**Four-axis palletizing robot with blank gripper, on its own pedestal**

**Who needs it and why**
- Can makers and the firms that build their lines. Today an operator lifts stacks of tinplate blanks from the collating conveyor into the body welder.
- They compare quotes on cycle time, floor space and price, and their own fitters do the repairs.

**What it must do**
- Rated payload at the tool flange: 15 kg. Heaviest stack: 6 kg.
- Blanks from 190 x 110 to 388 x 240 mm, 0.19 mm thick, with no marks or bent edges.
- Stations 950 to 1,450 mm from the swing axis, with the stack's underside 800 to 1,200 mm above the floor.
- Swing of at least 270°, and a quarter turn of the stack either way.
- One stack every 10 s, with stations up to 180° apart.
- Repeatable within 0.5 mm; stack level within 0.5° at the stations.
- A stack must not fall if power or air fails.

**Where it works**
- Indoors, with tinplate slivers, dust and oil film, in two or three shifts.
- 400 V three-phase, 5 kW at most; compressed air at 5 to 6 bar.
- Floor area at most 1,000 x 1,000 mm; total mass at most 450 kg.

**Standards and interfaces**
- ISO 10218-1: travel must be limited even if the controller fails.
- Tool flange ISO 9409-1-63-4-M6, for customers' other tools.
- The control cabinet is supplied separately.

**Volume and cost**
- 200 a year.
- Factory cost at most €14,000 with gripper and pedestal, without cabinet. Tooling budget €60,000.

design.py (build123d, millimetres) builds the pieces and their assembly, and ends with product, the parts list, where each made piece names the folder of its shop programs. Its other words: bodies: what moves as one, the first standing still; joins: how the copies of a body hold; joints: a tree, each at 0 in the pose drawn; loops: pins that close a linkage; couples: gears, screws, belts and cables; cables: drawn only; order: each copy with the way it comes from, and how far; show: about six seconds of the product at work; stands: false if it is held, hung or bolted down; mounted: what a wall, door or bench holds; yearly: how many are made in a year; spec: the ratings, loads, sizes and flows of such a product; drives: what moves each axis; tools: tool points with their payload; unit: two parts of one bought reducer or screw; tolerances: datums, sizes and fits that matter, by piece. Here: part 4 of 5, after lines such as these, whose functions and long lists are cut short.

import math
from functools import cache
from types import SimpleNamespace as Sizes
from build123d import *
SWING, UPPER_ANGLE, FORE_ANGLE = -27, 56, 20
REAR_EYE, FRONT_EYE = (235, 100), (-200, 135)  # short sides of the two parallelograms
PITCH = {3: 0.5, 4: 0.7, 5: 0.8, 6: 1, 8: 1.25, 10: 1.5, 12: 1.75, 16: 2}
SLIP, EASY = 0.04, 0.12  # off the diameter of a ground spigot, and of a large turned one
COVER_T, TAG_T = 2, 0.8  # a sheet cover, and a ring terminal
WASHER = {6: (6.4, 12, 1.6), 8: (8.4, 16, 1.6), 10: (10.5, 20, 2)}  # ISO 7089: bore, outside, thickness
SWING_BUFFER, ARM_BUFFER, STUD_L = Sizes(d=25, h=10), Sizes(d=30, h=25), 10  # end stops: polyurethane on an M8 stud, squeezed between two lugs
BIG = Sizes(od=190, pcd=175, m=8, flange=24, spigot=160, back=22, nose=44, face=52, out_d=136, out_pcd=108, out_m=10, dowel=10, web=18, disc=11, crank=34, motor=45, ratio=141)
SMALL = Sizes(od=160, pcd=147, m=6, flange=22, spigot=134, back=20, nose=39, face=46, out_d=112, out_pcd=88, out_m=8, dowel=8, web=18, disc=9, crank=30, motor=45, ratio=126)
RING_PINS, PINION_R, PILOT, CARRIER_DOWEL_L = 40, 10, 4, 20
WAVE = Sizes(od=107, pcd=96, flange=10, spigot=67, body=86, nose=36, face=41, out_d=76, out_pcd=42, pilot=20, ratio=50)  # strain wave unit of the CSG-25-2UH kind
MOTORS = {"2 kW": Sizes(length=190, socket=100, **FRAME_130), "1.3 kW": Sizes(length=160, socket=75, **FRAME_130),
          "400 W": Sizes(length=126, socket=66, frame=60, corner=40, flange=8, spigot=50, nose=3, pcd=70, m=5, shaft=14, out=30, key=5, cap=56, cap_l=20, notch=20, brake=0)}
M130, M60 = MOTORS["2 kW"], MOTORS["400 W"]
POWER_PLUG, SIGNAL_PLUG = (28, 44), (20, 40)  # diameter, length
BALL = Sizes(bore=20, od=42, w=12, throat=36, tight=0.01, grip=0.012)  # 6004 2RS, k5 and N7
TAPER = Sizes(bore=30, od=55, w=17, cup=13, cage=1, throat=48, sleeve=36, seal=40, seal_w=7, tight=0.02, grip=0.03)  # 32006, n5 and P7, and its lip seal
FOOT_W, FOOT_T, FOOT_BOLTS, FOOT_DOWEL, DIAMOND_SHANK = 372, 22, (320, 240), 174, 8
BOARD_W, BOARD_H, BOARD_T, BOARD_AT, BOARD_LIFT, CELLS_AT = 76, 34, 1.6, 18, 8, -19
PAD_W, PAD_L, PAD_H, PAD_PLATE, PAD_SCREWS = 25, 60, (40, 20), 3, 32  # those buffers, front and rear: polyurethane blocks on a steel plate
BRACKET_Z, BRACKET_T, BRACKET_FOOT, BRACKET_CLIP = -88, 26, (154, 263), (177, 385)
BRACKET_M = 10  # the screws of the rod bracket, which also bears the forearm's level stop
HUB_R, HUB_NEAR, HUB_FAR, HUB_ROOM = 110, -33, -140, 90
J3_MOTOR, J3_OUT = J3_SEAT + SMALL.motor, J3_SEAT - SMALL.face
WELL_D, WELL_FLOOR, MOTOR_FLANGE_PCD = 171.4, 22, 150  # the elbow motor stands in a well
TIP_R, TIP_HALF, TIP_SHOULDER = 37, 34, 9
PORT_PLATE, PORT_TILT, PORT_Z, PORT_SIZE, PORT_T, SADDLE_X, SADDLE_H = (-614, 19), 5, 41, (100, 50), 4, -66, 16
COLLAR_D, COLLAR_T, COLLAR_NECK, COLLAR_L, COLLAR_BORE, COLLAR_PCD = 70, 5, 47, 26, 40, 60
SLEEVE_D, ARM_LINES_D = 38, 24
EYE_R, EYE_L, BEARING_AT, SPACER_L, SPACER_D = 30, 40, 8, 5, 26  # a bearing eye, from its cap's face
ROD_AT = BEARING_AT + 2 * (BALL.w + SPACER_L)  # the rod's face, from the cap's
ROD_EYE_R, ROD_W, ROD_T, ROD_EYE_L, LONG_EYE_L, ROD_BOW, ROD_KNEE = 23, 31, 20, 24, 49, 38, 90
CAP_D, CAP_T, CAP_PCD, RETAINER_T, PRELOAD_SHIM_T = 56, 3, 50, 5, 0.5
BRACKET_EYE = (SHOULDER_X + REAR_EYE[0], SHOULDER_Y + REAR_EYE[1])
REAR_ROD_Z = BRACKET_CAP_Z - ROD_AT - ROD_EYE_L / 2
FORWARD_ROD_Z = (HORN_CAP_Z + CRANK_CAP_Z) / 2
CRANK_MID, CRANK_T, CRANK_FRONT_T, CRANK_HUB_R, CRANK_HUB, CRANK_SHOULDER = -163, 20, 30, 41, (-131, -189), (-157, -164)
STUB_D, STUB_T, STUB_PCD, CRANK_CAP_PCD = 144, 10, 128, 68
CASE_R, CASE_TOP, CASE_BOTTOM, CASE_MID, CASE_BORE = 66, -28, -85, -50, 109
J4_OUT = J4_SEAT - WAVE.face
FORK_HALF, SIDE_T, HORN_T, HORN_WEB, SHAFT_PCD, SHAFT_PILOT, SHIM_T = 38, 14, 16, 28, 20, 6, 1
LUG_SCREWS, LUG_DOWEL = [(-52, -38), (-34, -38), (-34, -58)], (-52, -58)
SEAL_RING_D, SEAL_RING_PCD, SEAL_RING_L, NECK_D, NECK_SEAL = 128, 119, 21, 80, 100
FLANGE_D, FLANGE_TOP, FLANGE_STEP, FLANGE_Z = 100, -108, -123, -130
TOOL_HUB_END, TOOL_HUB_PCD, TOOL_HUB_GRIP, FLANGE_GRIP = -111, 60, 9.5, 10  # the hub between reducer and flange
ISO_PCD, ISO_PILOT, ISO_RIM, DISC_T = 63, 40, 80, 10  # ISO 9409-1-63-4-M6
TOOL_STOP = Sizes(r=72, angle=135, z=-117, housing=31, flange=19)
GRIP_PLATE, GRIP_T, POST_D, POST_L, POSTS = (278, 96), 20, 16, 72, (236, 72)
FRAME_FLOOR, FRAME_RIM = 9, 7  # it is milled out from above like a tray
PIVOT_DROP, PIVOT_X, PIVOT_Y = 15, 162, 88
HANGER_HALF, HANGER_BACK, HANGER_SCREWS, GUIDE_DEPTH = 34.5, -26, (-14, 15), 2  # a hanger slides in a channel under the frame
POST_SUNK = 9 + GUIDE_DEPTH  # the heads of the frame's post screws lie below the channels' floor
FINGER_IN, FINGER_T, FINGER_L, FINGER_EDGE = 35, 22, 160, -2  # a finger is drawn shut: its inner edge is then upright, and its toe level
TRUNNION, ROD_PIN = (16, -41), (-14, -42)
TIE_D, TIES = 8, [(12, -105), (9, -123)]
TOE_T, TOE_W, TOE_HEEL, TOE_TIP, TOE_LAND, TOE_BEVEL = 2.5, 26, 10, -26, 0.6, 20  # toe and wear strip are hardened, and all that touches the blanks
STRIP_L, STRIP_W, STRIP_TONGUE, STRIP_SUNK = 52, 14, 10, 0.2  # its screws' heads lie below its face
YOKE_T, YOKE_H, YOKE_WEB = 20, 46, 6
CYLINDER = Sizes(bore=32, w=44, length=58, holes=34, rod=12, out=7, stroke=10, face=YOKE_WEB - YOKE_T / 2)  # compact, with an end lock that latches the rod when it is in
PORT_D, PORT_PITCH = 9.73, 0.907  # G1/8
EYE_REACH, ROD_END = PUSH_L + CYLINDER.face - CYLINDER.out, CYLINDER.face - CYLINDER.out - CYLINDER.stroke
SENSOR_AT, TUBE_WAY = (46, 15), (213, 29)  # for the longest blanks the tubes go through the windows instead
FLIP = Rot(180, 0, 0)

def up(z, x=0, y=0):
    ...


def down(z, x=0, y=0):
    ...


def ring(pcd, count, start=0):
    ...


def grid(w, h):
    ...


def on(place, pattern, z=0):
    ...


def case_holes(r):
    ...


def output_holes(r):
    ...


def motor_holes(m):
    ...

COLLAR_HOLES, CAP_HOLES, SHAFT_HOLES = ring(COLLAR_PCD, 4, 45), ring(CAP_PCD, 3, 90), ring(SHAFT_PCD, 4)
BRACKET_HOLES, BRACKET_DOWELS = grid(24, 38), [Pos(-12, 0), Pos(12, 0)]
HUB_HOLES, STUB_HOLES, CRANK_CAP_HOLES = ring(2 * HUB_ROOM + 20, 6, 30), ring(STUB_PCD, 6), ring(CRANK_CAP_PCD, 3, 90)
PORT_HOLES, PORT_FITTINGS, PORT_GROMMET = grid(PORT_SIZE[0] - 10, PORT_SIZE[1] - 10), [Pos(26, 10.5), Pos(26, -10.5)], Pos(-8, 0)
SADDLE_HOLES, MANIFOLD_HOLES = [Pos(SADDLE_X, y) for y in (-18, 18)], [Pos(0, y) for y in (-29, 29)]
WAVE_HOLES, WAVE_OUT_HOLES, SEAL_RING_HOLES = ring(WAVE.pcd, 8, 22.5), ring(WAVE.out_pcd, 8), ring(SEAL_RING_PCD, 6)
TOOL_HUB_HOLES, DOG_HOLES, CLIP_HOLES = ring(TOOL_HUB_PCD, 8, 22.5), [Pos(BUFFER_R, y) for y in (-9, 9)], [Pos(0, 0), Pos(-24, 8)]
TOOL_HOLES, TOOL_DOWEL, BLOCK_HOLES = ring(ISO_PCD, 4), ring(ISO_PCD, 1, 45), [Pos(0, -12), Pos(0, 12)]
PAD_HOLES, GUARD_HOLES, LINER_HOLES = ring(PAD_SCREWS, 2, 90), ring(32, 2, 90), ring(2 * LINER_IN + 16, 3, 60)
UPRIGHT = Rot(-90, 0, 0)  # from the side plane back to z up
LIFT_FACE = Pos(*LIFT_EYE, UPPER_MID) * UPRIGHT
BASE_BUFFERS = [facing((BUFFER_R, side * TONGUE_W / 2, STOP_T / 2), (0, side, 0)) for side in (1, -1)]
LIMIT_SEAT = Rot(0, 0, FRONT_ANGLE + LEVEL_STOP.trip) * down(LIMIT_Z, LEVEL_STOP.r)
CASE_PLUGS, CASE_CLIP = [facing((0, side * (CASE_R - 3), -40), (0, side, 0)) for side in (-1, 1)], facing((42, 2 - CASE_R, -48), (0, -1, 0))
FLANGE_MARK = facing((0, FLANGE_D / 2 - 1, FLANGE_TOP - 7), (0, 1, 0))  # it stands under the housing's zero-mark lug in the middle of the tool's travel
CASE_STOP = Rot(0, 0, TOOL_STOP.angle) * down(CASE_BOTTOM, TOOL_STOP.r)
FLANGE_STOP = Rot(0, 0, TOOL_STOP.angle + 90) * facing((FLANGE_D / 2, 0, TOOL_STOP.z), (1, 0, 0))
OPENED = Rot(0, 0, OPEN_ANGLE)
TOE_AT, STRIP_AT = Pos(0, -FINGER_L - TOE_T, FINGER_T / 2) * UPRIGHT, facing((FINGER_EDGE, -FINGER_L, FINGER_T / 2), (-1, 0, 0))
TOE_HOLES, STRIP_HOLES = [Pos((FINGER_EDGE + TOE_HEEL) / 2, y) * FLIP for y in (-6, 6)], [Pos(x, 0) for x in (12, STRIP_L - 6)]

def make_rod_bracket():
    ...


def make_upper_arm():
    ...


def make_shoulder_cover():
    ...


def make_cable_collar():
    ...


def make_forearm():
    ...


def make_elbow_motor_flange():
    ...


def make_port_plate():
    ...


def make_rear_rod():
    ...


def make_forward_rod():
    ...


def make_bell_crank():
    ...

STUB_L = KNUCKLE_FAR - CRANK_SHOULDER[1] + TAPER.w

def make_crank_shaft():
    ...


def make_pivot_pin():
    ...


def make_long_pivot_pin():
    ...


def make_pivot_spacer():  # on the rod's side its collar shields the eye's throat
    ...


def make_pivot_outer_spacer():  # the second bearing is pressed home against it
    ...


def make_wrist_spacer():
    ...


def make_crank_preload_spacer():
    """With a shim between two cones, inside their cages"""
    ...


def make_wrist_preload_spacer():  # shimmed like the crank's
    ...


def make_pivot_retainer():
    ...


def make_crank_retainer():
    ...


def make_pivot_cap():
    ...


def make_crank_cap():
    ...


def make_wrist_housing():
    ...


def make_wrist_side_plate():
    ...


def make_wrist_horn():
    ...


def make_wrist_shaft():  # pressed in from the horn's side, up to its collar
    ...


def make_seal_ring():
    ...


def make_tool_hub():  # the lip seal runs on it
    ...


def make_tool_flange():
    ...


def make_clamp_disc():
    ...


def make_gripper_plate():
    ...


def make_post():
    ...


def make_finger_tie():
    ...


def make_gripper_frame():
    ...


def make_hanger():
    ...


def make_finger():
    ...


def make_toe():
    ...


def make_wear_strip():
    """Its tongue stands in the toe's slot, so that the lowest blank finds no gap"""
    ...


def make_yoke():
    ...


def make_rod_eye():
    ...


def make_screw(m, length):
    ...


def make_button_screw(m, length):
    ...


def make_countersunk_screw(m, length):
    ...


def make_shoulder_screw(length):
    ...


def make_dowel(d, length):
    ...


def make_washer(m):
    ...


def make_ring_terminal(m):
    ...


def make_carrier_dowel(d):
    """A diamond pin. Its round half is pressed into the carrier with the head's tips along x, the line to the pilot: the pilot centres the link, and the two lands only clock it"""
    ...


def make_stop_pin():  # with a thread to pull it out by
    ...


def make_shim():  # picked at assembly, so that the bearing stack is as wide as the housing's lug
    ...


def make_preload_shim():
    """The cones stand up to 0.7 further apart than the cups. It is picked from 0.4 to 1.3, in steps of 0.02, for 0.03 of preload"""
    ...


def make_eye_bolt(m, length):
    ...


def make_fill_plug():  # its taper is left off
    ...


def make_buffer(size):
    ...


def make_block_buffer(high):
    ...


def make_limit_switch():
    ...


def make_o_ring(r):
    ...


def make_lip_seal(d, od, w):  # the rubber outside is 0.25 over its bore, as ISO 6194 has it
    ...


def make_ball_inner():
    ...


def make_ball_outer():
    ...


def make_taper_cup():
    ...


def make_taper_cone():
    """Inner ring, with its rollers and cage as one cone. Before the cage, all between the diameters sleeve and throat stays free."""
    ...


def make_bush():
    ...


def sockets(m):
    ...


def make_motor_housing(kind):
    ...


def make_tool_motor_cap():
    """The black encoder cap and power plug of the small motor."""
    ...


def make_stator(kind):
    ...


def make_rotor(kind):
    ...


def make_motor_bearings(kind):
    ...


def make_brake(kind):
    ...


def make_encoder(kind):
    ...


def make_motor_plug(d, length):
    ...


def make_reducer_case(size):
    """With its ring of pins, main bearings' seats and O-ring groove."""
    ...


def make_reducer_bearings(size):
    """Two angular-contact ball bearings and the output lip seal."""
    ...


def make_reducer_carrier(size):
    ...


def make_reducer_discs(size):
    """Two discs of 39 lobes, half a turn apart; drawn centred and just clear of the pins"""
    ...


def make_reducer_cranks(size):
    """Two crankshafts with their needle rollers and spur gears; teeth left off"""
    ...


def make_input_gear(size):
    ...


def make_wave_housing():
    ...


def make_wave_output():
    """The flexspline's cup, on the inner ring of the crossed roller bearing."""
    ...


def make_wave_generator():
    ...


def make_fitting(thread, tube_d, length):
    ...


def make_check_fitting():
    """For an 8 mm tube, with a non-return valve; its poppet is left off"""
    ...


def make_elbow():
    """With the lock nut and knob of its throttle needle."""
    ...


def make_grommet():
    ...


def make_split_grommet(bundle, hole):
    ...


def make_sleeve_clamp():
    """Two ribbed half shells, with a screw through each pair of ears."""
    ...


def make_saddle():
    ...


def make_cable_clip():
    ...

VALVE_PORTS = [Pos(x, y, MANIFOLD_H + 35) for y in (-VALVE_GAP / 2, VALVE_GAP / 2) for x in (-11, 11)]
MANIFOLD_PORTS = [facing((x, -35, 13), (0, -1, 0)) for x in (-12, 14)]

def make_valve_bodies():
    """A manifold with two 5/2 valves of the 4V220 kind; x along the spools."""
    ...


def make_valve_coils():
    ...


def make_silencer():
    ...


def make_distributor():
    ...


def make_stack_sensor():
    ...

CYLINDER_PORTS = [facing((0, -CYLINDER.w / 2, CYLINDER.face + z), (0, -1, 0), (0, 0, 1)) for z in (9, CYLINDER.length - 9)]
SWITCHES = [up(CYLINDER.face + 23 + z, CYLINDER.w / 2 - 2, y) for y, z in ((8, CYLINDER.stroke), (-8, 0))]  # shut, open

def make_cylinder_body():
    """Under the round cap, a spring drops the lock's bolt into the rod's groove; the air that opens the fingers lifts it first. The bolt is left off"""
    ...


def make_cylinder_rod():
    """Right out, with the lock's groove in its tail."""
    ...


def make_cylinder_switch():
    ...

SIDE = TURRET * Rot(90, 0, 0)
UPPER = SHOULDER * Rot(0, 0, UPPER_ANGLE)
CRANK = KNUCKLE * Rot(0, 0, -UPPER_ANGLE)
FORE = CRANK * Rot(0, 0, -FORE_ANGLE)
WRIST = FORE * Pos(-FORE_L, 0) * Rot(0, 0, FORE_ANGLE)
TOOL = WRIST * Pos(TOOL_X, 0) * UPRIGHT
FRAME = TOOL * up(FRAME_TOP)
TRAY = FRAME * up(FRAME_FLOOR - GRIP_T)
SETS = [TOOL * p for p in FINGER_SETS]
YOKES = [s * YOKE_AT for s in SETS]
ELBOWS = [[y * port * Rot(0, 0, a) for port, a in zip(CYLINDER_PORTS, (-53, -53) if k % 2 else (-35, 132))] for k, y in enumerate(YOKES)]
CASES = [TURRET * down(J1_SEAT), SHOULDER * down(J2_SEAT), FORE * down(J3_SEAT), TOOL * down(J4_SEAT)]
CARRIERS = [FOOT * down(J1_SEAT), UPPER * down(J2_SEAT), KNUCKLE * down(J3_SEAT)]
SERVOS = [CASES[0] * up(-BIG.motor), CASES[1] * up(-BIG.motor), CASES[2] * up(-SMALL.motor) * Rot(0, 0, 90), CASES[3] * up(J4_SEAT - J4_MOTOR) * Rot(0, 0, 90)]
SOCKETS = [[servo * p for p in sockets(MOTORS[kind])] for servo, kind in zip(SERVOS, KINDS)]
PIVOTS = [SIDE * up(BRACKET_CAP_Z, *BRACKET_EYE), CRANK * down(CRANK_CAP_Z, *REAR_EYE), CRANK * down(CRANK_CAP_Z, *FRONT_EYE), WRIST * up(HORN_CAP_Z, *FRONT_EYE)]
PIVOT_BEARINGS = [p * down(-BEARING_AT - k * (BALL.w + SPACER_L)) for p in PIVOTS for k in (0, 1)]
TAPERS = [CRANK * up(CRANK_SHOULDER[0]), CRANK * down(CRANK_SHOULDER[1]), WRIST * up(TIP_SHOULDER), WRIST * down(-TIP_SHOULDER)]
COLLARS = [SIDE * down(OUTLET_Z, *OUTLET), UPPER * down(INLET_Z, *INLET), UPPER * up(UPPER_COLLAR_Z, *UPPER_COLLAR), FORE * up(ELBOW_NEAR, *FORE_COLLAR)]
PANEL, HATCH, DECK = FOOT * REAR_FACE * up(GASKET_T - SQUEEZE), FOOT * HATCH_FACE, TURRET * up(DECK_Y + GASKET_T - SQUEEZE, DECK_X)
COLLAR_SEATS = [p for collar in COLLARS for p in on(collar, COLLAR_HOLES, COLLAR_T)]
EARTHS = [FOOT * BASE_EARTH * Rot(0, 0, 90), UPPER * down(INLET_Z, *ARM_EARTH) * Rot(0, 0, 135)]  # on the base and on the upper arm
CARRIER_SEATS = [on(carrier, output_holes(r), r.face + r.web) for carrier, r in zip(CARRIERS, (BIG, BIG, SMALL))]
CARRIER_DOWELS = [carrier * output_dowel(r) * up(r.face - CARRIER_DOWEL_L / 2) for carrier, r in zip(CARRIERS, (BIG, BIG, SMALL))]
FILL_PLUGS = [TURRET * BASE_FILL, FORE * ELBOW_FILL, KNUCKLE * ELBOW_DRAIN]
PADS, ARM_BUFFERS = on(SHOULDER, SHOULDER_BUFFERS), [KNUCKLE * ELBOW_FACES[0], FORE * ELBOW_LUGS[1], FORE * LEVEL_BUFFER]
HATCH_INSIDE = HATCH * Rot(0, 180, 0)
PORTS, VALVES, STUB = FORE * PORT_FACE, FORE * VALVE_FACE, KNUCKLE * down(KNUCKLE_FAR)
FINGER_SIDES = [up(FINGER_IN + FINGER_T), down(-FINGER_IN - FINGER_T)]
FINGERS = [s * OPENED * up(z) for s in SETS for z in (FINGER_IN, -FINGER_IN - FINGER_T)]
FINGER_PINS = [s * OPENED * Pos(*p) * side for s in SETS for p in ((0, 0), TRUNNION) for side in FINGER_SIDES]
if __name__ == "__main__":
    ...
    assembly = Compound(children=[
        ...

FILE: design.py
        *[p * up(-1) * make_fill_plug() for p in FILL_PLUGS],  # Fill plug
        SIDE * make_rod_bracket(),  # Rod bracket-1
        *[p * make_dowel(6, 18) for p in on(SIDE * down(BRACKET_Z, *BRACKET_FOOT), BRACKET_DOWELS, -9)],  # Bracket dowel
        *[p * make_screw(BRACKET_M, 40) for p in on(SIDE * down(BRACKET_Z, *BRACKET_FOOT), BRACKET_HOLES, BRACKET_T)],  # Bracket screw

        *[p * make_reducer_case("big") for p in CASES[:2]],  # Large reducer case
        *[p * make_reducer_bearings("big") for p in CASES[:2]],  # Large reducer bearings
        *[p * make_reducer_carrier("big") for p in CARRIERS[:2]],  # Large reducer carrier
        *[p * make_reducer_discs("big") for p in CARRIERS[:2]],  # Large reducer discs
        *[p * make_reducer_cranks("big") for p in CARRIERS[:2]],  # Large reducer crankshafts
        *[p * make_input_gear("big") for p in CASES[:2]],  # Large reducer input gear
        *[p * up(BIG.face - 9) * make_screw(6, 45) for p in CASES[:2]],  # Large input gear screw
        *[p * up(-10) * make_o_ring(BIG) for p in CASES[:2]],  # Large O-ring
        *[p * make_screw(8, 40) for case in CASES[:2] for p in on(case, case_holes(BIG), BIG.flange)],  # Large case screw
        *[p * make_carrier_dowel(BIG.dowel) for p in CARRIER_DOWELS[:2]],  # Large carrier dowel
        *[p * make_washer(10) for p in CARRIER_SEATS[1]],  # Shoulder carrier washer
        *[p * up(k * WASHER[10][2]) * make_screw(10, 35) for k in (0, 1) for p in CARRIER_SEATS[k]],  # Large carrier screw
        CASES[2] * make_reducer_case("small"),  # Elbow reducer case-1
        CASES[2] * make_reducer_bearings("small"),  # Elbow reducer bearings-1
        CARRIERS[2] * make_reducer_carrier("small"),  # Elbow reducer carrier-1
        CARRIERS[2] * make_reducer_discs("small"),  # Elbow reducer discs-1
        CARRIERS[2] * make_reducer_cranks("small"),  # Elbow reducer crankshafts-1
        SERVOS[2] * up(SMALL.motor) * make_input_gear("small"),  # Elbow reducer input gear-1
        CASES[2] * up(SMALL.face - 9) * make_screw(6, 40),  # Elbow input gear screw-1
        CASES[2] * up(-10) * make_o_ring(SMALL),  # Elbow O-ring-1
        *[p * make_screw(6, 35) for p in on(CASES[2], case_holes(SMALL), SMALL.flange)],  # Elbow case screw
        CARRIER_DOWELS[2] * make_carrier_dowel(SMALL.dowel),  # Elbow carrier dowel-1
        *[p * make_washer(8) for p in CARRIER_SEATS[2]],  # Elbow carrier washer
        *[p * up(WASHER[8][2]) * make_screw(8, 30) for p in CARRIER_SEATS[2]],  # Elbow carrier screw

        *[p * make_motor_housing("1.3 kW") for p in SERVOS[:3:2]],  # Servo housing
        *[p * make_stator("1.3 kW") for p in SERVOS[:3:2]],  # Servo stator
        *[p * make_rotor("1.3 kW") for p in SERVOS[:3:2]],  # Servo rotor
        *[p * make_motor_bearings("1.3 kW") for p in SERVOS[:3:2]],  # Servo bearings
        *[p * make_brake("1.3 kW") for p in SERVOS[:3:2]],  # Servo brake
        *[p * make_encoder("1.3 kW") for p in SERVOS[:3:2]],  # Servo encoder
        SERVOS[1] * make_motor_housing("2 kW"),  # Shoulder servo housing-1
        SERVOS[1] * make_stator("2 kW"),  # Shoulder servo stator-1
        SERVOS[1] * make_rotor("2 kW"),  # Shoulder servo rotor-1
        SERVOS[1] * make_motor_bearings("2 kW"),  # Shoulder servo bearings-1
        SERVOS[1] * make_brake("2 kW"),  # Shoulder servo brake-1
        SERVOS[1] * make_encoder("2 kW"),  # Shoulder servo encoder-1
        *[p * make_screw(8, 25) for servo in SERVOS[:3] for p in on(servo * down(-M130.flange), motor_holes(M130))],  # Servo screw
        *[pair[0] * make_motor_plug(*POWER_PLUG) for pair in SOCKETS],  # Power plug
        *[pair[1] * make_motor_plug(*SIGNAL_PLUG) for pair in SOCKETS],  # Encoder plug

        UPPER * make_upper_arm(),  # Upper arm-1
        UPPER * down(HUB_FAR) * make_shoulder_cover(),  # Shoulder cover-1
        *[p * make_button_screw(4, 8) for p in on(UPPER * down(HUB_FAR), HUB_HOLES, COVER_T)],  # Shoulder cover screw
        UPPER * LIFT_FACE * make_eye_bolt(8, 13),  # Arm eye bolt-1
        PADS[0] * make_block_buffer(PAD_H[0]),  # Front shoulder buffer-1
        PADS[1] * make_block_buffer(PAD_H[1]),  # Rear shoulder buffer-1

        *[p * make_button_screw(5, 12) for pad in PADS for p in on(pad, PAD_HOLES, PAD_PLATE)],  # Shoulder buffer screw
        *[p * make_buffer(ARM_BUFFER) for p in ARM_BUFFERS],  # Elbow buffer
        *[p * make_cable_collar() for p in COLLARS],  # Cable collar
        EARTHS[1] * make_ring_terminal(6),  # Arm earth terminal-1
        *[p * make_screw(4, 12) for p in COLLAR_SEATS],  # Collar screw
        *[p * down(COLLAR_L) * make_split_grommet(ARM_LINES_D, COLLAR_BORE) for p in COLLARS],  # Collar grommet
        *[p * up(COLLAR_L - 15) * Rot(0, 0, 180) * make_sleeve_clamp() for p in COLLARS],  # Sleeve clamp

        FORE * make_forearm(),  # Forearm-1
        FORE * LIMIT_SEAT * make_limit_switch(),  # Limit switch-1
        FORE * up(WELL_FLOOR) * make_elbow_motor_flange(),  # Elbow motor flange-1
        *[p * make_screw(6, 20) for p in on(FORE * up(J3_MOTOR - 7), ring(MOTOR_FLANGE_PCD, 4))],  # Motor flange screw
        PORTS * make_port_plate(),  # Port plate-1
        *[p * make_button_screw(4, 10) for p in on(PORTS, PORT_HOLES + SADDLE_HOLES, PORT_T)],  # Port plate screw
        PORTS * PORT_GROMMET * make_grommet(),  # Grommet-1
        PORTS * Pos(SADDLE_X, 0) * make_saddle(),  # Cable saddle-1
        VALVES * MANIFOLD_PORTS[0] * make_check_fitting(),  # Air fitting-1
        VALVES * make_valve_bodies(),  # Valve bodies-1
        VALVES * make_valve_coils(),  # Valve coils-1
        *[p * make_screw(4, 12) for p in on(VALVES, MANIFOLD_HOLES, 6)],  # Manifold screw
        *[p * make_fitting(10, 6, 6) for p in on(VALVES, VALVE_PORTS)],  # Valve fitting
        VALVES * MANIFOLD_PORTS[1] * make_silencer(),  # Silencer-1

        STUB * make_crank_shaft(),  # Crank shaft-1
        *[p * make_screw(6, 20) for p in on(STUB, STUB_HOLES, STUB_T)],  # Crank shaft screw
        CRANK * make_bell_crank(),  # Bell crank-1
        *[p * make_taper_cup() for p in TAPERS],  # Taper bearing cup
        *[p * make_taper_cone() for p in TAPERS],  # Taper bearing cone
        *[TAPERS[k] * down(TAPER.w + TAPER.seal_w + 1) * make_lip_seal(TAPER.seal, TAPER.od, TAPER.seal_w) for k in (0, 2, 3)],  # Pivot lip seal
        CRANK * down(CRANK_SHOULDER[0]) * make_crank_preload_spacer(),  # Crank preload spacer-1
        *[TAPERS[k] * FLIP * make_preload_shim() for k in (1, 2)],  # Preload shim
        STUB * up(STUB_L) * make_crank_retainer(),  # Crank retainer-1
        CRANK * down(CRANK_HUB[1]) * make_crank_cap(),  # Crank cap-1
        *[p * make_button_screw(4, 8) for p in on(CRANK * down(CRANK_HUB[1]), CRANK_CAP_HOLES, CAP_T)],  # Crank cap screw
        SIDE * up(REAR_ROD_Z, *BRACKET_EYE) * Rot(0, 0, UPPER_ANGLE) * make_rear_rod(),  # Rear rod-1
        CRANK * up(FORWARD_ROD_Z, *FRONT_EYE) * Rot(0, 0, -FORE_ANGLE) * make_forward_rod(),  # Forward rod-1
        *[p * make_ball_inner() for p in PIVOT_BEARINGS],  # Pivot bearing inner ring
        *[p * make_ball_outer() for p in PIVOT_BEARINGS],  # Pivot bearing outer ring
        *[p * up(BALL.w) * make_pivot_spacer() for p in PIVOT_BEARINGS],  # Pivot spacer
        *[p * up(BALL.w) * make_pivot_outer_spacer() for p in PIVOT_BEARINGS[::2]],  # Pivot outer spacer
        *[p * up(-ROD_AT - ROD_EYE_L) * make_pivot_pin() for p in PIVOTS[:2]],  # Pivot pin
        *[p * up(-ROD_AT - LONG_EYE_L) * make_long_pivot_pin() for p in PIVOTS[2:]],  # Long pivot pin
        *[p * up(-BEARING_AT) * make_pivot_retainer() for p in PIVOTS],  # Pivot retainer
        *[p * up(RETAINER_T) * make_countersunk_screw(8, 20) for p in on(Location(), PIVOTS, -BEARING_AT) + [STUB * up(STUB_L)]],  # Retainer screw
        *[p * make_pivot_cap() for p in PIVOTS],  # Pivot cap
        *[p * make_button_screw(3, 8) for pivot in PIVOTS for p in on(pivot, CAP_HOLES, CAP_T)],  # Pivot cap screw

        TOOL * make_wrist_housing(),  # Wrist housing-1
        WRIST * make_wrist_horn(),  # Wrist horn-1
        WRIST * make_wrist_side_plate(),  # Wrist side plate-1
        WRIST * make_wrist_shaft(),  # Wrist shaft-1
        TAPERS[2] * up(TAPER.w) * make_wrist_spacer(),  # Wrist spacer-1
        WRIST * up(FORK_HALF - SHIM_T) * make_shim(),  # Wrist shim-1
        WRIST * up(-TIP_SHOULDER) * make_wrist_preload_spacer(),  # Wrist preload spacer-1
        *[p * make_screw(5, 16) for p in on(WRIST * up(FORK_HALF + SIDE_T - 2), SHAFT_HOLES)],  # Side plate shaft screw
        *[p * make_screw(5, 20) for p in on(WRIST * down(-FORK_HALF - HORN_T), SHAFT_HOLES)],  # Horn shaft screw
        *[WRIST * up(FORK_HALF + SIDE_T - 6, *p) * make_screw(6, 20) for p in LUG_SCREWS],  # Side plate screw
        *[WRIST * down(-FORK_HALF - HORN_T, *p) * make_screw(6, 30) for p in LUG_SCREWS],  # Horn screw
        *[WRIST * p * make_dowel(6, 18) for p in (up(FORK_HALF - 9, *LUG_DOWEL), down(9 - FORK_HALF, *LUG_DOWEL))],  # Wrist dowel
        TOOL * CASE_CLIP * make_cable_clip(),  # Cable clip-1
        *[p * make_button_screw(4, 8) for p in on(TOOL * CASE_CLIP, CLIP_HOLES, 1.5)],  # Clip screw
        SERVOS[3] * make_motor_housing("400 W"),  # Tool servo housing-1
        SERVOS[3] * make_tool_motor_cap(),  # Tool servo cap-1
        SERVOS[3] * make_stator("400 W"),  # Tool servo stator-1
        SERVOS[3] * make_rotor("400 W"),  # Tool servo rotor-1
        SERVOS[3] * make_motor_bearings("400 W"),  # Tool servo bearings-1
        SERVOS[3] * make_encoder("400 W"),  # Tool servo encoder-1
        *[p * make_screw(5, 16) for p in on(SERVOS[3] * down(-M60.flange), motor_holes(M60))],  # Tool servo screw
        CASES[3] * make_wave_housing(),  # Tool reducer housing-1
        CASES[3] * make_wave_output(),  # Tool reducer flexspline-1
        CASES[3] * Rot(0, 0, 90) * make_wave_generator(),  # Tool reducer wave generator-1
        CASES[3] * up(4) * make_screw(5, 20),  # Wave generator screw-1
        *[p * make_screw(5, 20) for p in on(CASES[3], WAVE_HOLES, WAVE.flange)],  # Tool reducer screw
        TOOL * down(CASE_BOTTOM) * make_seal_ring(),  # Seal ring-1
        *[p * make_screw(4, 12) for p in on(TOOL * down(CASE_BOTTOM), SEAL_RING_HOLES, 6)],  # Seal ring screw
        TOOL * up(CASE_BOTTOM - SEAL_RING_L + 1) * make_lip_seal(NECK_D, NECK_SEAL, 10),  # Tool lip seal-1
        TOOL * make_tool_hub(),  # Tool hub-1
        *[p * make_screw(8, 20) for p in on(TOOL * down(J4_OUT), WAVE_OUT_HOLES, TOOL_HUB_GRIP)],  # Tool hub screw
        TOOL * make_tool_flange(),  # Tool flange-1
        *[p * make_screw(5, 20) for p in on(TOOL * down(TOOL_HUB_END), TOOL_HUB_HOLES, FLANGE_GRIP)],  # Tool flange screw
        TOOL * FLANGE_MARK * make_button_screw(5, 6),  # Zero screw-1
        TOOL * CASE_STOP * up(-TOOL_STOP.housing) * make_stop_pin(),  # Housing stop pin-1
        TOOL * FLANGE_STOP * up(-TOOL_STOP.flange) * make_dowel(10, 45),  # Flange stop pin-1

        TOOL * down(FLANGE_Z) * TOOL_DOWEL[0] * up(-7) * make_dowel(6, 14),  # Tool dowel-1
        TOOL * up(FLANGE_Z - GRIP_T) * make_gripper_plate(),  # Gripper plate-1
        TOOL * up(FLANGE_Z - GRIP_T - DISC_T) * make_clamp_disc(),  # Clamp disc-1
        *[p * make_screw(6, 40) for p in on(TOOL * down(FLANGE_Z - GRIP_T - DISC_T), TOOL_HOLES)],  # Gripper screw
        *[p * make_post() for p in on(FRAME, grid(*POSTS))],  # Post
        *[p * make_screw(8, 25) for seat in (TOOL * up(FLANGE_Z - 9), FRAME * down(POST_SUNK - GRIP_T)) for p in on(seat, grid(*POSTS))],  # Post screw
        FRAME * up(-GRIP_T) * make_gripper_frame(),  # Gripper frame-1
        TRAY * make_distributor(),  # Distributor-1
        *[p * make_screw(4, 16) for p in on(TRAY, BLOCK_HOLES, 8)],  # Distributor screw
        TRAY * Pos(*SENSOR_AT) * make_stack_sensor(),  # Stack sensor-1
        *[s * make_hanger() for s in SETS],  # Hanger
        *[s * Pos(HANGER_SCREWS[0], PIVOT_DROP + FRAME_FLOOR, k * HANGER_SCREWS[1]) * UPRIGHT * make_washer(6) for s in SETS for k in (-1, 1)],  # Hanger washer
        *[s * Pos(HANGER_SCREWS[0], PIVOT_DROP + FRAME_FLOOR + WASHER[6][2], k * HANGER_SCREWS[1]) * UPRIGHT * make_screw(6, 20) for s in SETS for k in (-1, 1)],  # Hanger screw
        *[p * make_finger() for p in FINGERS],  # Finger
        *[p * TOE_AT * make_toe() for p in FINGERS],  # Toe
        *[p * make_button_screw(4, 10) for finger in FINGERS for p in on(finger * TOE_AT, TOE_HOLES)],  # Toe screw
        *[p * STRIP_AT * make_wear_strip() for p in FINGERS],  # Wear strip
        *[p * make_countersunk_screw(3, 8) for finger in FINGERS for p in on(finger * STRIP_AT, STRIP_HOLES, TOE_T - STRIP_SUNK)],  # Wear strip screw
        *[p * make_bush() for p in FINGER_PINS],  # Finger bush
        *[p * up(HANGER_HALF + 25 - FINGER_IN - FINGER_T) * make_shoulder_screw(25) for p in FINGER_PINS],  # Finger pivot screw
        *[s * OPENED * up(-FINGER_IN, *p) * make_finger_tie() for s in SETS for p in TIES],  # Finger tie
        *[s * OPENED * Pos(*p) * side * make_screw(4, 30) for s in SETS for side in FINGER_SIDES for p in TIES],  # Tie screw
        *[y * make_yoke() for y in YOKES],  # Yoke
        *[y * make_cylinder_body() for y in YOKES],  # Cylinder body
        *[y * make_cylinder_rod() for y in YOKES],  # Cylinder rod
        *[p * make_cylinder_switch() for y in YOKES for p in on(y, SWITCHES)],  # Cylinder switch
        *[p * make_screw(6, 16) for y in YOKES for p in on(y * down(-YOKE_T / 2), grid(CYLINDER.holes, CYLINDER.holes))],  # Cylinder screw
        *[p * make_elbow() for pair in ELBOWS for p in pair],  # Cylinder elbow
        *[y * down(ROD_END) * make_rod_eye() for y in YOKES],  # Rod eye
        *[s * up(HANGER_HALF - 6.5, *ROD_PIN) * make_shoulder_screw(40) for s in SETS],  # Rod pin
    ])


# ---- The product
def n(name, first=1, last=None):
    """The copies of a piece from first to last."""
    return [f"{name}-{k}" for k in range(first, (last or first) + 1)]


def nth(name, k, count):
    """The k-th lot (from 0) of so many copies."""
    return n(name, k * count + 1, (k + 1) * count)


def at(place, point=(0, 0, 0)):
    return [round(v, 3) for v in (place * Pos(*point)).position]


def way(place, direction=(0, 0, 1)):
    return [round(v, 6) for v in ((place * Pos(*direction)).position - place.position).normalized()]


def thread(male, d, start, end, place=Location(), pitch=None):
    return {"male": male, "d": d, "pitch": pitch or PITCH[d], "from": at(place, (0, 0, start)), "to": at(place, (0, 0, end))}


def made(material, finish, *names):
    return {name: {"folder": name.lower().replace(" ", "_"), "material": material, "finish": finish} for name in names}


def standard(code, *names, **more):
    return {name: {"bought": code, **more} for name in names}


def bought(what, material, finish, grams, threads=()):
    return {"bought": what, "material": material, "finish": finish, "grams": grams, **({"threads": list(threads)} if threads else {})}


def servo(prefix, kind, what, grams, finish="black paint"):
    m = MOTORS[kind]
    plugs = [thread(True, d - 6, -7, 0, p, 1) for p, (d, _) in zip(sockets(m), (POWER_PLUG, SIGNAL_PLUG))] if m.brake else []
    parts = [("housing", "aluminium", finish, plugs), ("stator", "electrical steel and copper", "copper", []), ("rotor", "steel and magnets", "ground steel", [thread(False, m.key, m.out, m.out - 18)]),
             ("bearings", "bearing steel", "ground steel", []), ("encoder", "aluminium and FR4", "green plastic", []), ("brake", "steel", "zinc steel", []) if m.brake else ("cap", "PA6", "black plastic", [])]
    return {f"{prefix} {part}": bought(what, material, look, g, threads) for (part, material, look, threads), g in zip(parts, grams)}


def cycloidal(prefix, r, what, grams):
    taps = [thread(False, r.out_m, r.face, r.face - 2 * r.out_m, p) for p in output_holes(r)]
    parts = ["case", "bearings", "carrier", "discs", "crankshafts", "input gear"]
    return {f"{prefix} reducer {part}": bought(what, "alloy steel", "blackened steel" if part == "case" else "ground steel", g, taps if part == "carrier" else ()) for part, g in zip(parts, grams)}


ARM_PAINT, STAND_PAINT = "#c3ccd0 paint", "#93a1a8 paint"
HOOD, VALVE, AIR_CYLINDER = "heavy-duty connector size 16B, 16 poles 500 V 16 A or 40 poles 10 A, with housing, hood and gland", "valve manifold with two 5/2 solenoid valves, two coils each, 24 V DC 3 W", "compact air cylinder 32 x 10 with spring-applied end lock, 550 N when retracted, and two reed switches 24 V"
STRAIN_WAVE, TAPER_BEARING = "strain wave reducer, high-torque unit 25, 50 to 1, 51 N m, with crossed roller bearing", "taper roller bearing 32006, 30 x 55 x 17"
PIECES = {
    **made("mild steel S235", STAND_PAINT, "Floor plate", "Leg", "Rail", "Gusset", "Top plate"),
    **made("cast iron", ARM_PAINT, "Base", "Turret"),
    **made("ductile iron", ARM_PAINT, "Rod bracket", "Rear rod", "Forward rod", "Bell crank"),
    **made("aluminium A356", ARM_PAINT, "Upper arm", "Forearm", "Wrist housing", "Wrist horn"),  # the foundry treats them to T6 before they are machined
    **made("aluminium 6061-T6", ARM_PAINT, "Wrist side plate", "Seal ring"),
    **made("mild steel S235", ARM_PAINT, "Battery hatch", "Deck cover", "Shoulder cover", "Swing stop"),
    **made("mild steel S235", "black paint", "Connector plate", "Port plate"),
    **made("PP", "white plastic", "Liner floor", "Liner wall"),
    **made("rubber NBR", "black rubber", "Connector gasket", "Deck gasket"),
    **made("FR4", "green plastic", "Battery board"),
    **made("aluminium 6061-T6", "black paint", "Elbow motor flange", "Pivot cap", "Crank cap", "Clamp disc"),
    **made("aluminium 6061-T6", "aluminium", "Cable collar", "Gripper plate", "Gripper frame", "Post", "Hanger", "Finger", "Finger tie", "Yoke"),
    **made("stainless steel 420", "grey steel", "Toe", "Wear strip"),
    **made("alloy steel 42CrMo4", "ground steel", "Crank shaft", "Wrist shaft", "Pivot pin", "Long pivot pin"),
    **made("steel C45", "blackened steel", "Pivot spacer", "Pivot outer spacer", "Wrist spacer", "Crank preload spacer", "Wrist preload spacer", "Pivot retainer", "Crank retainer", "Tool hub", "Tool flange", "Rod eye", "Turret dog"),
    **servo("Servo", "1.3 kW", "AC servo motor 130 frame, 400 V 1.3 kW 3000 rpm 4.1 N m, 4500 rpm at most, with 24 V brake and absolute encoder", (2300, 2700, 1400, 280, 120, 1000)),
    **servo("Shoulder servo", "2 kW", "AC servo motor 130 frame, 400 V 2 kW 3000 rpm 6.4 N m, 4500 rpm at most, with 24 V brake and absolute encoder", (2600, 4200, 2100, 280, 120, 1000)),
    **servo("Tool servo", "400 W", "AC servo motor 60 frame, 400 V 400 W 3000 rpm 1.27 N m, with absolute encoder", (360, 520, 290, 90, 40, 30), "aluminium"),
    **cycloidal("Large", BIG, "cycloidal reducer size 80, 141 to 1, 784 N m", (3300, 700, 3200, 1400, 600, 300)),
    **cycloidal("Elbow", SMALL, "cycloidal reducer size 42, 126 to 1, 412 N m", (2400, 600, 2200, 800, 290, 330)),
    "Tool reducer housing": bought(STRAIN_WAVE, "alloy steel", "grey steel", 680),
    "Tool reducer flexspline": bought(STRAIN_WAVE, "alloy steel", "bright steel", 570, [thread(False, 8, WAVE.face, WAVE.face - 12, p) for p in WAVE_OUT_HOLES]),
    "Tool reducer wave generator": bought(STRAIN_WAVE, "bearing steel", "bright steel", 250),
    "Taper bearing cup": bought(TAPER_BEARING, "bearing steel 100Cr6", "ground steel", 56),
    "Taper bearing cone": bought(TAPER_BEARING, "bearing steel 100Cr6", "ground steel", 114),
    **standard("BEARING 6004", "Pivot bearing inner ring", "Pivot bearing outer ring"),  # 2RS: sealed on both sides and greased for life
    **standard("ORING 156x2.5", "Large O-ring"),
    **standard("ORING 130x2.5", "Elbow O-ring"),
    "V-ring": bought("V-ring seal VL 300, NBR, stretched on 290 to 310", "rubber NBR", "black rubber", 30),
    "Pivot lip seal": bought("rotary shaft seal 40 x 55 x 7, type A, nbr", "rubber NBR", "black rubber", 12),
    "Tool lip seal": bought("rotary shaft seal 80 x 100 x 10, type A, nbr", "rubber NBR", "black rubber", 40),
    "Base eye bolt": bought("eye bolt DIN580 M10, 230 kg", "forged steel C15E", "zinc steel", 100, [thread(True, 10, -17, 0)]),
    "Arm eye bolt": bought("eye bolt DIN580 M8, 140 kg", "forged steel C15E", "zinc steel", 55, [thread(True, 8, -13, 0)]),
    "Grease plug": bought("screw plug DIN908 M8x1", "steel", "zinc steel", 5, [thread(True, 8, -8, 0, pitch=1)]),
    "Fill plug": bought("taper screw plug DIN906 M8x1", "steel", "zinc steel", 3, [thread(True, 8, -8, 0, pitch=1)]),
    **{name: bought(f"stop buffer {size.d} x {size.h}, polyurethane 95 Shore A on a steel plate with M8 stud", "polyurethane on steel", "black plastic", grams, [thread(True, 8, -STUD_L, 0)])
       for name, size, grams in (("Turret buffer", SWING_BUFFER, 17), ("Elbow buffer", ARM_BUFFER, 35))},
    **{name: bought(f"block buffer {PAD_L} x {PAD_W} x {high}, polyurethane 95 Shore A on a steel plate", "polyurethane on steel", "black plastic", grams)
       for name, high, grams in zip(("Front shoulder buffer", "Rear shoulder buffer"), PAD_H, (92, 60))},
    "Limit switch": bought("inductive proximity switch M12x1, 4 mm, normally closed, 24 V 0.2 A", "brass", "nickel", 20, [thread(True, 12, -20, 0, pitch=1)]),
    "Preload shim": bought("precision shim ring 30 x 36, picked from a set of 0.4 to 1.3", "steel", "bright steel", 1.2),
    "Guard clamp": bought("hinged conduit clamp 36 on a two-hole foot", "stainless steel", "stainless steel", 50),
    "Foot diamond pin": bought("diamond locating pin, head 10 x 15, shank 8 x 12, hardened", "bearing steel 100Cr6", "ground steel", 11),
    "Housing stop pin": bought("parallel pin ISO 8733 12 x 70, unhardened, with M6 pulling thread", "steel", "ground steel", 59, [thread(False, 6, 70, 58)]),
    "Flange stop pin": bought("parallel pin ISO 8734 10 x 45, hardened", "bearing steel 100Cr6", "ground steel", 28),
    "Wrist shim": bought("shim ring 30 x 42 x 1, steel, DIN 988", "steel", "bright steel", 5),
    "Base earth terminal": bought("earth ring terminal M6, toothed", "tinned copper", "nickel", 2),
    "Arm earth terminal": bought("earth ring terminal M6, toothed", "tinned copper", "nickel", 2),
    "Connector housing": bought(HOOD, "aluminium", "grey paint", 230),
    "Connector hood": bought(HOOD, "aluminium", "grey paint", 330),
    "Connector gland": bought(HOOD, "brass", "brass", 60),
    "Power plug": bought("circular motor plug, 7 pins, 500 V 20 A, keyed", "aluminium", "black paint", 45, [thread(False, POWER_PLUG[0] - 6, -7, 0, pitch=1)]),
    "Encoder plug": bought("circular encoder plug, 7 pins, 30 V 3 A, keyed", "aluminium", "black paint", 20, [thread(False, SIGNAL_PLUG[0] - 6, -7, 0, pitch=1)]),
    "Standoff": bought("hexagon standoff M3 x 8, male and female", "brass", "brass", 1.5, [thread(True, 3, -3, 0), thread(False, 3, BOARD_LIFT, BOARD_LIFT - 6)]),
    "Cell holder": bought("battery holder with one ER14505 primary cell, 3.6 V", "PP", "black plastic", 26),
    "Sleeve clamp": bought("two-bolt hose clip 47, band 13", "stainless steel", "blackened steel", 55),
    "Grommet": bought("rubber grommet 20 x 26 x 4", "rubber", "black rubber", 4),
    "Harness grommet": bought("split rubber cable grommet 30 x 42 x 12, gripping", "rubber", "black rubber", 13),
    "Collar grommet": bought("split rubber cable grommet 24 x 40 x 12, gripping", "rubber", "black rubber", 15),
    "Harness tie": bought("cable tie for a 30 mm bundle, on a mount with M6 stud", "PA6 and steel", "black plastic", 7, [thread(True, 6, -8, 0)]),
    "Lead tie": bought("cable tie for a 14 mm bundle, on a mount with M6 stud", "PA6 and steel", "black plastic", 6, [thread(True, 6, -8, 0)]),
    "Cable saddle": bought("cable saddle clamp for two 6 mm leads", "PA6", "black plastic", 6),
    "Cable clip": bought("P-clip 13, M4", "steel", "blackened steel", 5),
    "Bulkhead union": bought("push-in pneumatic bulkhead union M16x1, 8 mm tube at both ends, 10 bar", "brass", "nickel", 30, [thread(True, 16, -16, 0, pitch=1)]),
    "Air fitting": bought("push-in pneumatic fitting with non-return valve, M10x1, 8 mm tube, 10 bar", "brass", "nickel", 22, [thread(True, 10, -6, 0, pitch=1)]),
    "Valve fitting": bought("push-in pneumatic fitting M10x1, 6 mm tube, 10 bar", "brass", "nickel", 11, [thread(True, 10, -6, 0, pitch=1)]),
    "Silencer": bought("sintered bronze silencer M10x1", "bronze", "brass", 9, [thread(True, 10, -6, 0, pitch=1)]),
    "Valve bodies": bought(VALVE, "aluminium", "aluminium", 400, [thread(False, 10, 0, -7, p, 1) for p in VALVE_PORTS + MANIFOLD_PORTS]),
    "Valve coils": bought(VALVE, "PA6 over copper", "black plastic", 380),
    "Distributor": bought("air and sensor distributor block, 6 mm push-in ports, 24 V", "PBT", "black plastic", 90),
    "Stack sensor": bought("diffuse light sensor M12x1, 24 V, 200 mm", "brass", "nickel", 25, [thread(True, 12, -FRAME_FLOOR - 14, 0, pitch=1)]),
    "Cylinder body": bought(AIR_CYLINDER, "aluminium", "aluminium", 215, [thread(False, 6, CYLINDER.face, CYLINDER.face + 12, p) for p in grid(CYLINDER.holes, CYLINDER.holes)] + [thread(False, PORT_D, 0, -5.5, p, PORT_PITCH) for p in CYLINDER_PORTS]),
    "Cylinder rod": bought(AIR_CYLINDER, "stainless steel", "stainless steel", 55, [thread(False, 8, ROD_END + 3, ROD_END + 13)]),
    "Cylinder switch": bought(AIR_CYLINDER, "PA6", "black plastic", 2),

    "Cylinder elbow": bought("push-in elbow G1/8 with flow control, 6 mm tube, swivelling, 10 bar", "brass and PBT", "nickel", 16, [thread(True, PORT_D, -5, 0, pitch=PORT_PITCH)]),
    "Finger bush": bought("flanged sintered bronze bush 8 x 12 x 20", "sintered bronze", "brass", 11),
    "Finger pivot screw": bought("shoulder screw ISO7379 8 x 25, M6", "steel 12.9", "zinc steel", 17, [thread(True, 6, -36, -25)]),
    "Rod pin": bought("shoulder screw ISO7379 8 x 40, M6", "steel 12.9", "zinc steel", 23, [thread(True, 6, -51, -40)]),
    **standard("ISO2338 6x14", "Tool dowel"),
    **standard("ISO2338 6x18", "Bracket dowel", "Wrist dowel"),
    **{name: bought(f"diamond locating pin {r.dowel} x {CARRIER_DOWEL_L}, shank {r.dowel} m6, head {r.dowel - SLIP:g}, hardened and ground", "bearing steel 100Cr6", "ground steel", grams)
       for name, r, grams in (("Elbow carrier dowel", SMALL, 6), ("Large carrier dowel", BIG, 10))},
    **standard("ISO2338 10x30", "Foot dowel"),
    **standard("ISO7089 M6", "Hanger washer"),
    **standard("ISO7089 M8", "Elbow carrier washer"),  # hardened, 300 HV
    **standard("ISO7089 M10", "Shoulder carrier washer"),  # hardened, 300 HV
    **standard("ISO10642 M3x8", "Wear strip screw"),
    **standard("ISO10642 M8x20", "Retainer screw"),
    **standard("ISO7380 M3x8", "Pivot cap screw"),
    **standard("ISO7380 M4x8", "Hatch screw", "Shoulder cover screw", "Crank cap screw", "Clip screw"),
    **standard("ISO7380 M4x10", "Deck screw"),
    **standard("ISO7380 M4x10", "Port plate screw", "Toe screw", finish="zinc steel"),
    **standard("ISO7380 M5x6", "Zero screw", finish="zinc steel"),
    **standard("ISO7380 M5x12", "Liner screw", "Guard clamp screw", "Shoulder buffer screw"),
    **standard("ISO4762 M3x5", "Cell holder screw"),
    **standard("ISO4762 M3x6", "Board screw"),
    **standard("ISO4762 M4x10", "Connector screw"),
    **standard("ISO4762 M4x12", "Collar screw", "Manifold screw", "Seal ring screw"),
    **standard("ISO4762 M4x16", "Distributor screw"),
    **standard("ISO4762 M4x30", "Tie screw", finish="zinc steel"),
    **standard("ISO4762 M5x12", "Connector plate screw"),
    **standard("ISO4762 M5x16", "Side plate shaft screw", "Tool servo screw"),
    **standard("ISO4762 M5x20", "Wave generator screw", "Tool reducer screw", "Horn shaft screw", "Tool flange screw"),
    **standard("ISO4762 M6x10", "Earth screw"),
    **standard("ISO4762 M6x16", "Cylinder screw"),
    **standard("ISO4762 M6x20", "Motor flange screw", "Crank shaft screw", "Side plate screw", "Hanger screw"),
    **standard("ISO4762 M6x30", "Horn screw"),
    **standard("ISO4762 M6x35 12.9", "Elbow case screw"),
    **standard("ISO4762 M6x40", "Gripper screw", "Elbow input gear screw"),
    **standard("ISO4762 M6x45", "Large input gear screw"),
    **standard("ISO4762 M8x20 12.9", "Tool hub screw"),
    **standard("ISO4762 M8x25", "Servo screw", "Post screw"),
    **standard("ISO4762 M8x30 12.9", "Elbow carrier screw", "Dog screw"),
    **standard("ISO4762 M8x40 12.9", "Large case screw"),
    **standard("ISO4762 M10x35 12.9", "Large carrier screw"),
    **standard("ISO4762 M10x40 12.9", "Swing stop screw", "Bracket screw"),
    **standard("ISO4762 M16x40", "Foot bolt"),
}
PIECES["Rod eye"]["threads"] = [thread(True, 8, -11, -2.5)]

# Order of assembly. Each step names the body that its copies move with.
# The carrier screws are tightened to 75 N m (M10) and 38 N m (M8): friction alone then holds 1.3 times the drives' peak torque. The rod bracket's get 75 N m too.
# Every screw above the foot but the two earth screws gets threadlocker. The faces of motors, motor flange, carriers and seal ring get liquid gasket, which is left off
BODIES = {"frame": []}
UP, DOWN, NEAR, FAR = [0, 0, 1], [0, 0, -1], way(SIDE), way(SIDE, (0, 0, -1))
FIXED, TURNING = ("housing", "stator", "bearings", "encoder"), ("carrier", "discs", "crankshafts")


def put(body, copies, source=None, travel=60, **more):
    """One step. body may be a dict of bodies and their copies, for a unit that moves in itself."""
    lots = body if isinstance(body, dict) else {body: copies} if body else {}
    for name, lot in lots.items():
        BODIES.setdefault(name, []).extend(lot)
    return {"put": copies or [c for lot in lots.values() for c in lot], **({"from": source, "travel": travel} if source else {}), **more}


def group(name, steps, source, travel, **more):
    return [{"group": name, "steps": steps}, put(None, ["@" + name], source, travel, **more)]


def reducer_steps(k, prefix, copy, case, carrier):
    """The reducer of drive k, with its O-ring, screwed by its case to the link that is there."""
    out, name = way(CASES[k]), f"{prefix} reducer"
    unit = put({case: n(f"{name} case", copy) + n(f"{name} bearings", copy), carrier: [f"{name} {part}-{copy}" for part in TURNING]}, None)
    steps = [unit, put(carrier, n(f"{prefix} carrier dowel", copy), out, 15), put(case, n(f"{prefix} O-ring", copy), in_place="opened")]
    return [*group(f"reducer {k + 1}", steps, out, 80), put(case, nth(f"{prefix} case screw", copy - 1, 12), out, 70)]


def servo_steps(k, prefix, copy, gear, gear_copy, body, rotor):
    """The motor of drive k: its input gear is keyed and screwed on first."""
    shaft, back = way(SERVOS[k]), way(SERVOS[k], (0, 0, -1))
    unit = put({body: [f"{prefix} {part}-{copy}" for part in (*FIXED, "brake")], rotor: n(f"{prefix} rotor", copy)}, None)
    steps = [unit, put(rotor, n(f"{gear} reducer input gear", gear_copy), shaft, 60), put(rotor, n(f"{gear} input gear screw", gear_copy), shaft, 80)]
    return [*group(f"motor {k + 1}", steps, back, 220), put(body, nth("Servo screw", k, 4), back, 200),
            put(body, n("Power plug", k + 1) + n("Encoder plug", k + 1), way(SOCKETS[k][0]), 10)]


def collar_steps(k, body):
    out = way(COLLARS[k])
    return [put(body, n("Cable collar", k + 1), out, 30), put(body, nth("Collar screw", k, 4), out, 40), put(body, n("Collar grommet", k + 1), out, 20), put(body, n("Sleeve clamp", k + 1), out, 35)]


def eye_steps(k, eye, link):
    """Pivot k's bearings and spacers go into its eye from the cap's side, but the last spacer from the other."""
    out = way(PIVOTS[k])
    bearing = [put({eye: n("Pivot bearing outer ring", c), link: n("Pivot bearing inner ring", c)}, None, out, 45) for c in (2 * k + 2, 2 * k + 1)]
    return [bearing[0], put(eye, n("Pivot outer spacer", k + 1), out, 45), put(link, n("Pivot spacer", 2 * k + 1), out, 45), bearing[1],
            put(link, n("Pivot spacer", 2 * k + 2), way(PIVOTS[k], (0, 0, -1)), 15)]


def pin_steps(k, eye, link):
    out, pin = way(PIVOTS[k]), n("Pivot pin", k + 1) if k < 2 else n("Long pivot pin", k - 1)
    return [put(link, pin, way(PIVOTS[k], (0, 0, -1)), 90), put(link, n("Pivot retainer", k + 1), out, 15), put(link, n("Retainer screw", k + 1), out, 30),
            put(eye, n("Pivot cap", k + 1), out, 15), put(eye, nth("Pivot cap screw", k, 3), out, 15)]


def taper_step(k, hub, shaft):
    return put({hub: n("Taper bearing cup", k + 1), shaft: n("Taper bearing cone", k + 1)}, None, way(TAPERS[k]), 35)


def finger_steps(k):
    """One side of the gripper, built aside and screwed under the frame."""
    fingers, cylinder, piston = (f"{name} {k + 1}" for name in ("fingers", "cylinder", "piston"))
    sides, inward = [way(SETS[k]), way(SETS[k], (0, 0, -1))], way(YOKES[k], (0, 0, -1))
    actuator = [put({cylinder: n("Cylinder body", k + 1) + nth("Cylinder switch", k, 2), piston: n("Cylinder rod", k + 1)}, None), put(cylinder, n("Yoke", k + 1), inward, 20),
                put(cylinder, nth("Cylinder screw", k, 4), inward, 30), put(piston, n("Rod eye", k + 1), inward, 25), put(cylinder, nth("Cylinder elbow", k, 2), way(YOKES[k], (0, -1, 0)), 15)]
    steps = [put("gripper", n("Hanger", k + 1)), *group(f"actuator {k + 1}", actuator, way(YOKES[k]), 40), put("gripper", n("Rod pin", k + 1), sides[0], 60)]
    for s, side in enumerate(sides):
        pins = [4 * k + s + 1, 4 * k + s + 3]
        finger, off_edge, off_end = 2 * k + s, way(FINGERS[2 * k] * STRIP_AT), way(FINGERS[2 * k] * TOE_AT * FLIP)
        shod = [put(fingers, n("Finger", finger + 1)), put(fingers, n("Wear strip", finger + 1), off_edge, 10), put(fingers, nth("Wear strip screw", finger, 2), off_edge, 15),
                put(fingers, n("Toe", finger + 1), off_end, 10), put(fingers, nth("Toe screw", finger, 2), off_end, 15)]
        steps += [*group(f"finger {finger + 1}", shod, side, 20), put(fingers, [f"Finger bush-{c}" for c in pins], side, 25),
                  put("gripper", n("Finger pivot screw", pins[0]), side, 45), put(cylinder, n("Finger pivot screw", pins[1]), side, 45)]
        steps += [put(fingers, nth("Finger tie", k, 2), sides[1], 30)] if s == 0 else []
        steps += [put(fingers, nth("Tie screw", 2 * k + s, 2), side, 40)]
    return [*group(f"finger set {k + 1}", steps, DOWN, 40), put("gripper", nth("Hanger washer", k, 2), UP, 10), put("gripper", nth("Hanger screw", k, 2), UP, 40)]


HATCH_IN, REAR, OFF_PORTS, OFF_VALVES = way(HATCH_INSIDE), [1, 0, 0], way(PORTS), way(VALVES)
ORDER = [
    put("frame", n("Floor plate")), put("frame", n("Leg", 1, 4), UP), put("frame", n("Gusset", 1, 8), UP, 30), put("frame", ["Rail-1", "Rail-3"], UP), put("frame", ["Rail-2", "Rail-4"], UP), put("frame", n("Top plate"), UP),
    put("frame", n("Foot dowel") + n("Foot diamond pin"), UP, 20),
    *group("base and turret", [
        put("turret", n("Turret")), *reducer_steps(0, "Large", 1, "turret", "frame"), put("turret", n("Turret dog") + n("Harness grommet"), DOWN, 20),
        put("turret", n("Dog screw", 1, 2), DOWN, 40), put("turret", n("Lead tie"), path=[[0, 0, 26], [45 * v for v in FAR], [0, 0, 120]]), put("turret", n("Fill plug"), UP, 20),
        put("turret", n("Guard clamp", 2), DOWN, 20), put("turret", n("Guard clamp screw", 3, 4), DOWN, 60),
        *group("base", [
            put("frame", n("Base")), *group("liner", [put("frame", n("Liner floor")), put("frame", n("Liner wall"), UP, 20)], UP, 170), put("frame", n("Guard clamp"), UP, 170),
            put("frame", n("Liner screw", 1, 3) + n("Guard clamp screw", 1, 2), UP, 170), put("frame", n("V-ring"), UP, 20), put("frame", n("Base eye bolt", 1, 4), UP, 200),
            *group("swing stop", [put("frame", n("Swing stop")), *[put("frame", n("Turret buffer", k + 1), way(p), 15) for k, p in enumerate(BASE_BUFFERS)]], UP, 40),
            put("frame", n("Swing stop screw", 1, 4), UP, 60)], DOWN, 90),
        put("frame", n("Large carrier screw", 1, 8) + n("Grease plug", 4), DOWN, 140)], UP, 40),
    *[put("frame", n("Foot bolt", k + 1), path=[[0, 0, 95], [p.position.X, p.position.Y, 0]]) for k, p in enumerate(grid(*FOOT_BOLTS))],
    put("frame", n("Harness tie") + n("Base earth terminal"), way(HATCH), 140), put("frame", n("Earth screw"), way(HATCH), 140),
    put("frame", n("Connector gasket"), REAR, 10), put("frame", n("Connector plate"), REAR, 10), put("frame", n("Connector plate screw", 1, 6), REAR, 20), put("frame", n("Bulkhead union"), REAR, 25),
    *[step for k in (0, 1) for step in (put("frame", [f"Connector {part}-{k + 1}" for part in ("housing", "hood", "gland")], REAR, 20), put("frame", nth("Connector screw", k, 4), REAR, 110))],
    *group("battery", [
        put("frame", n("Battery hatch")), put("frame", n("Standoff", 1, 4), HATCH_IN, 10), put("frame", n("Battery board"), HATCH_IN, 10), put("frame", n("Board screw", 1, 4), HATCH_IN, 10),
        put("frame", n("Cell holder"), HATCH_IN, 20), put("frame", n("Cell holder screw", 1, 2), HATCH_IN, 20)], way(HATCH), 40),
    put("frame", n("Hatch screw", 1, 4), way(HATCH), 15),
    *[step for k, name in enumerate(("Front", "Rear")) for step in (put("turret", n(f"{name} shoulder buffer"), FAR, 70), put("turret", nth("Shoulder buffer screw", k, 2), way(PADS[k]), 55))],
    *collar_steps(0, "turret"),
    *servo_steps(0, "Servo", 1, "Large", 1, "turret", "base rotor"), put("turret", n("Deck gasket"), UP, 10), put("turret", n("Deck cover"), UP, 10), put("turret", n("Deck screw", 1, 4), UP, 15),
    *reducer_steps(1, "Large", 2, "turret", "upper arm"), put("upper arm", n("Upper arm"), FAR, 120),
    put("upper arm", n("Shoulder carrier washer", 1, 8), FAR, 50), put("upper arm", n("Large carrier screw", 9, 16) + n("Grease plug", 5), FAR, 80),
    put("upper arm", n("Shoulder cover"), FAR, 10), put("upper arm", n("Shoulder cover screw", 1, 6), FAR, 15),
    put("upper arm", n("Arm eye bolt"), way(UPPER * LIFT_FACE), 20), *collar_steps(1, "upper arm"), *collar_steps(2, "upper arm"),
    put("upper arm", n("Arm earth terminal"), FAR, 10), put("upper arm", n("Earth screw", 2), FAR, 15), put("upper arm", n("Fill plug", 3), way(FILL_PLUGS[2]), 15),
    put("upper arm", n("Elbow buffer"), way(ARM_BUFFERS[0]), 15),
    *servo_steps(1, "Shoulder servo", 1, "Large", 2, "turret", "shoulder rotor"), put("turret", n("Grease plug"), NEAR, 15),
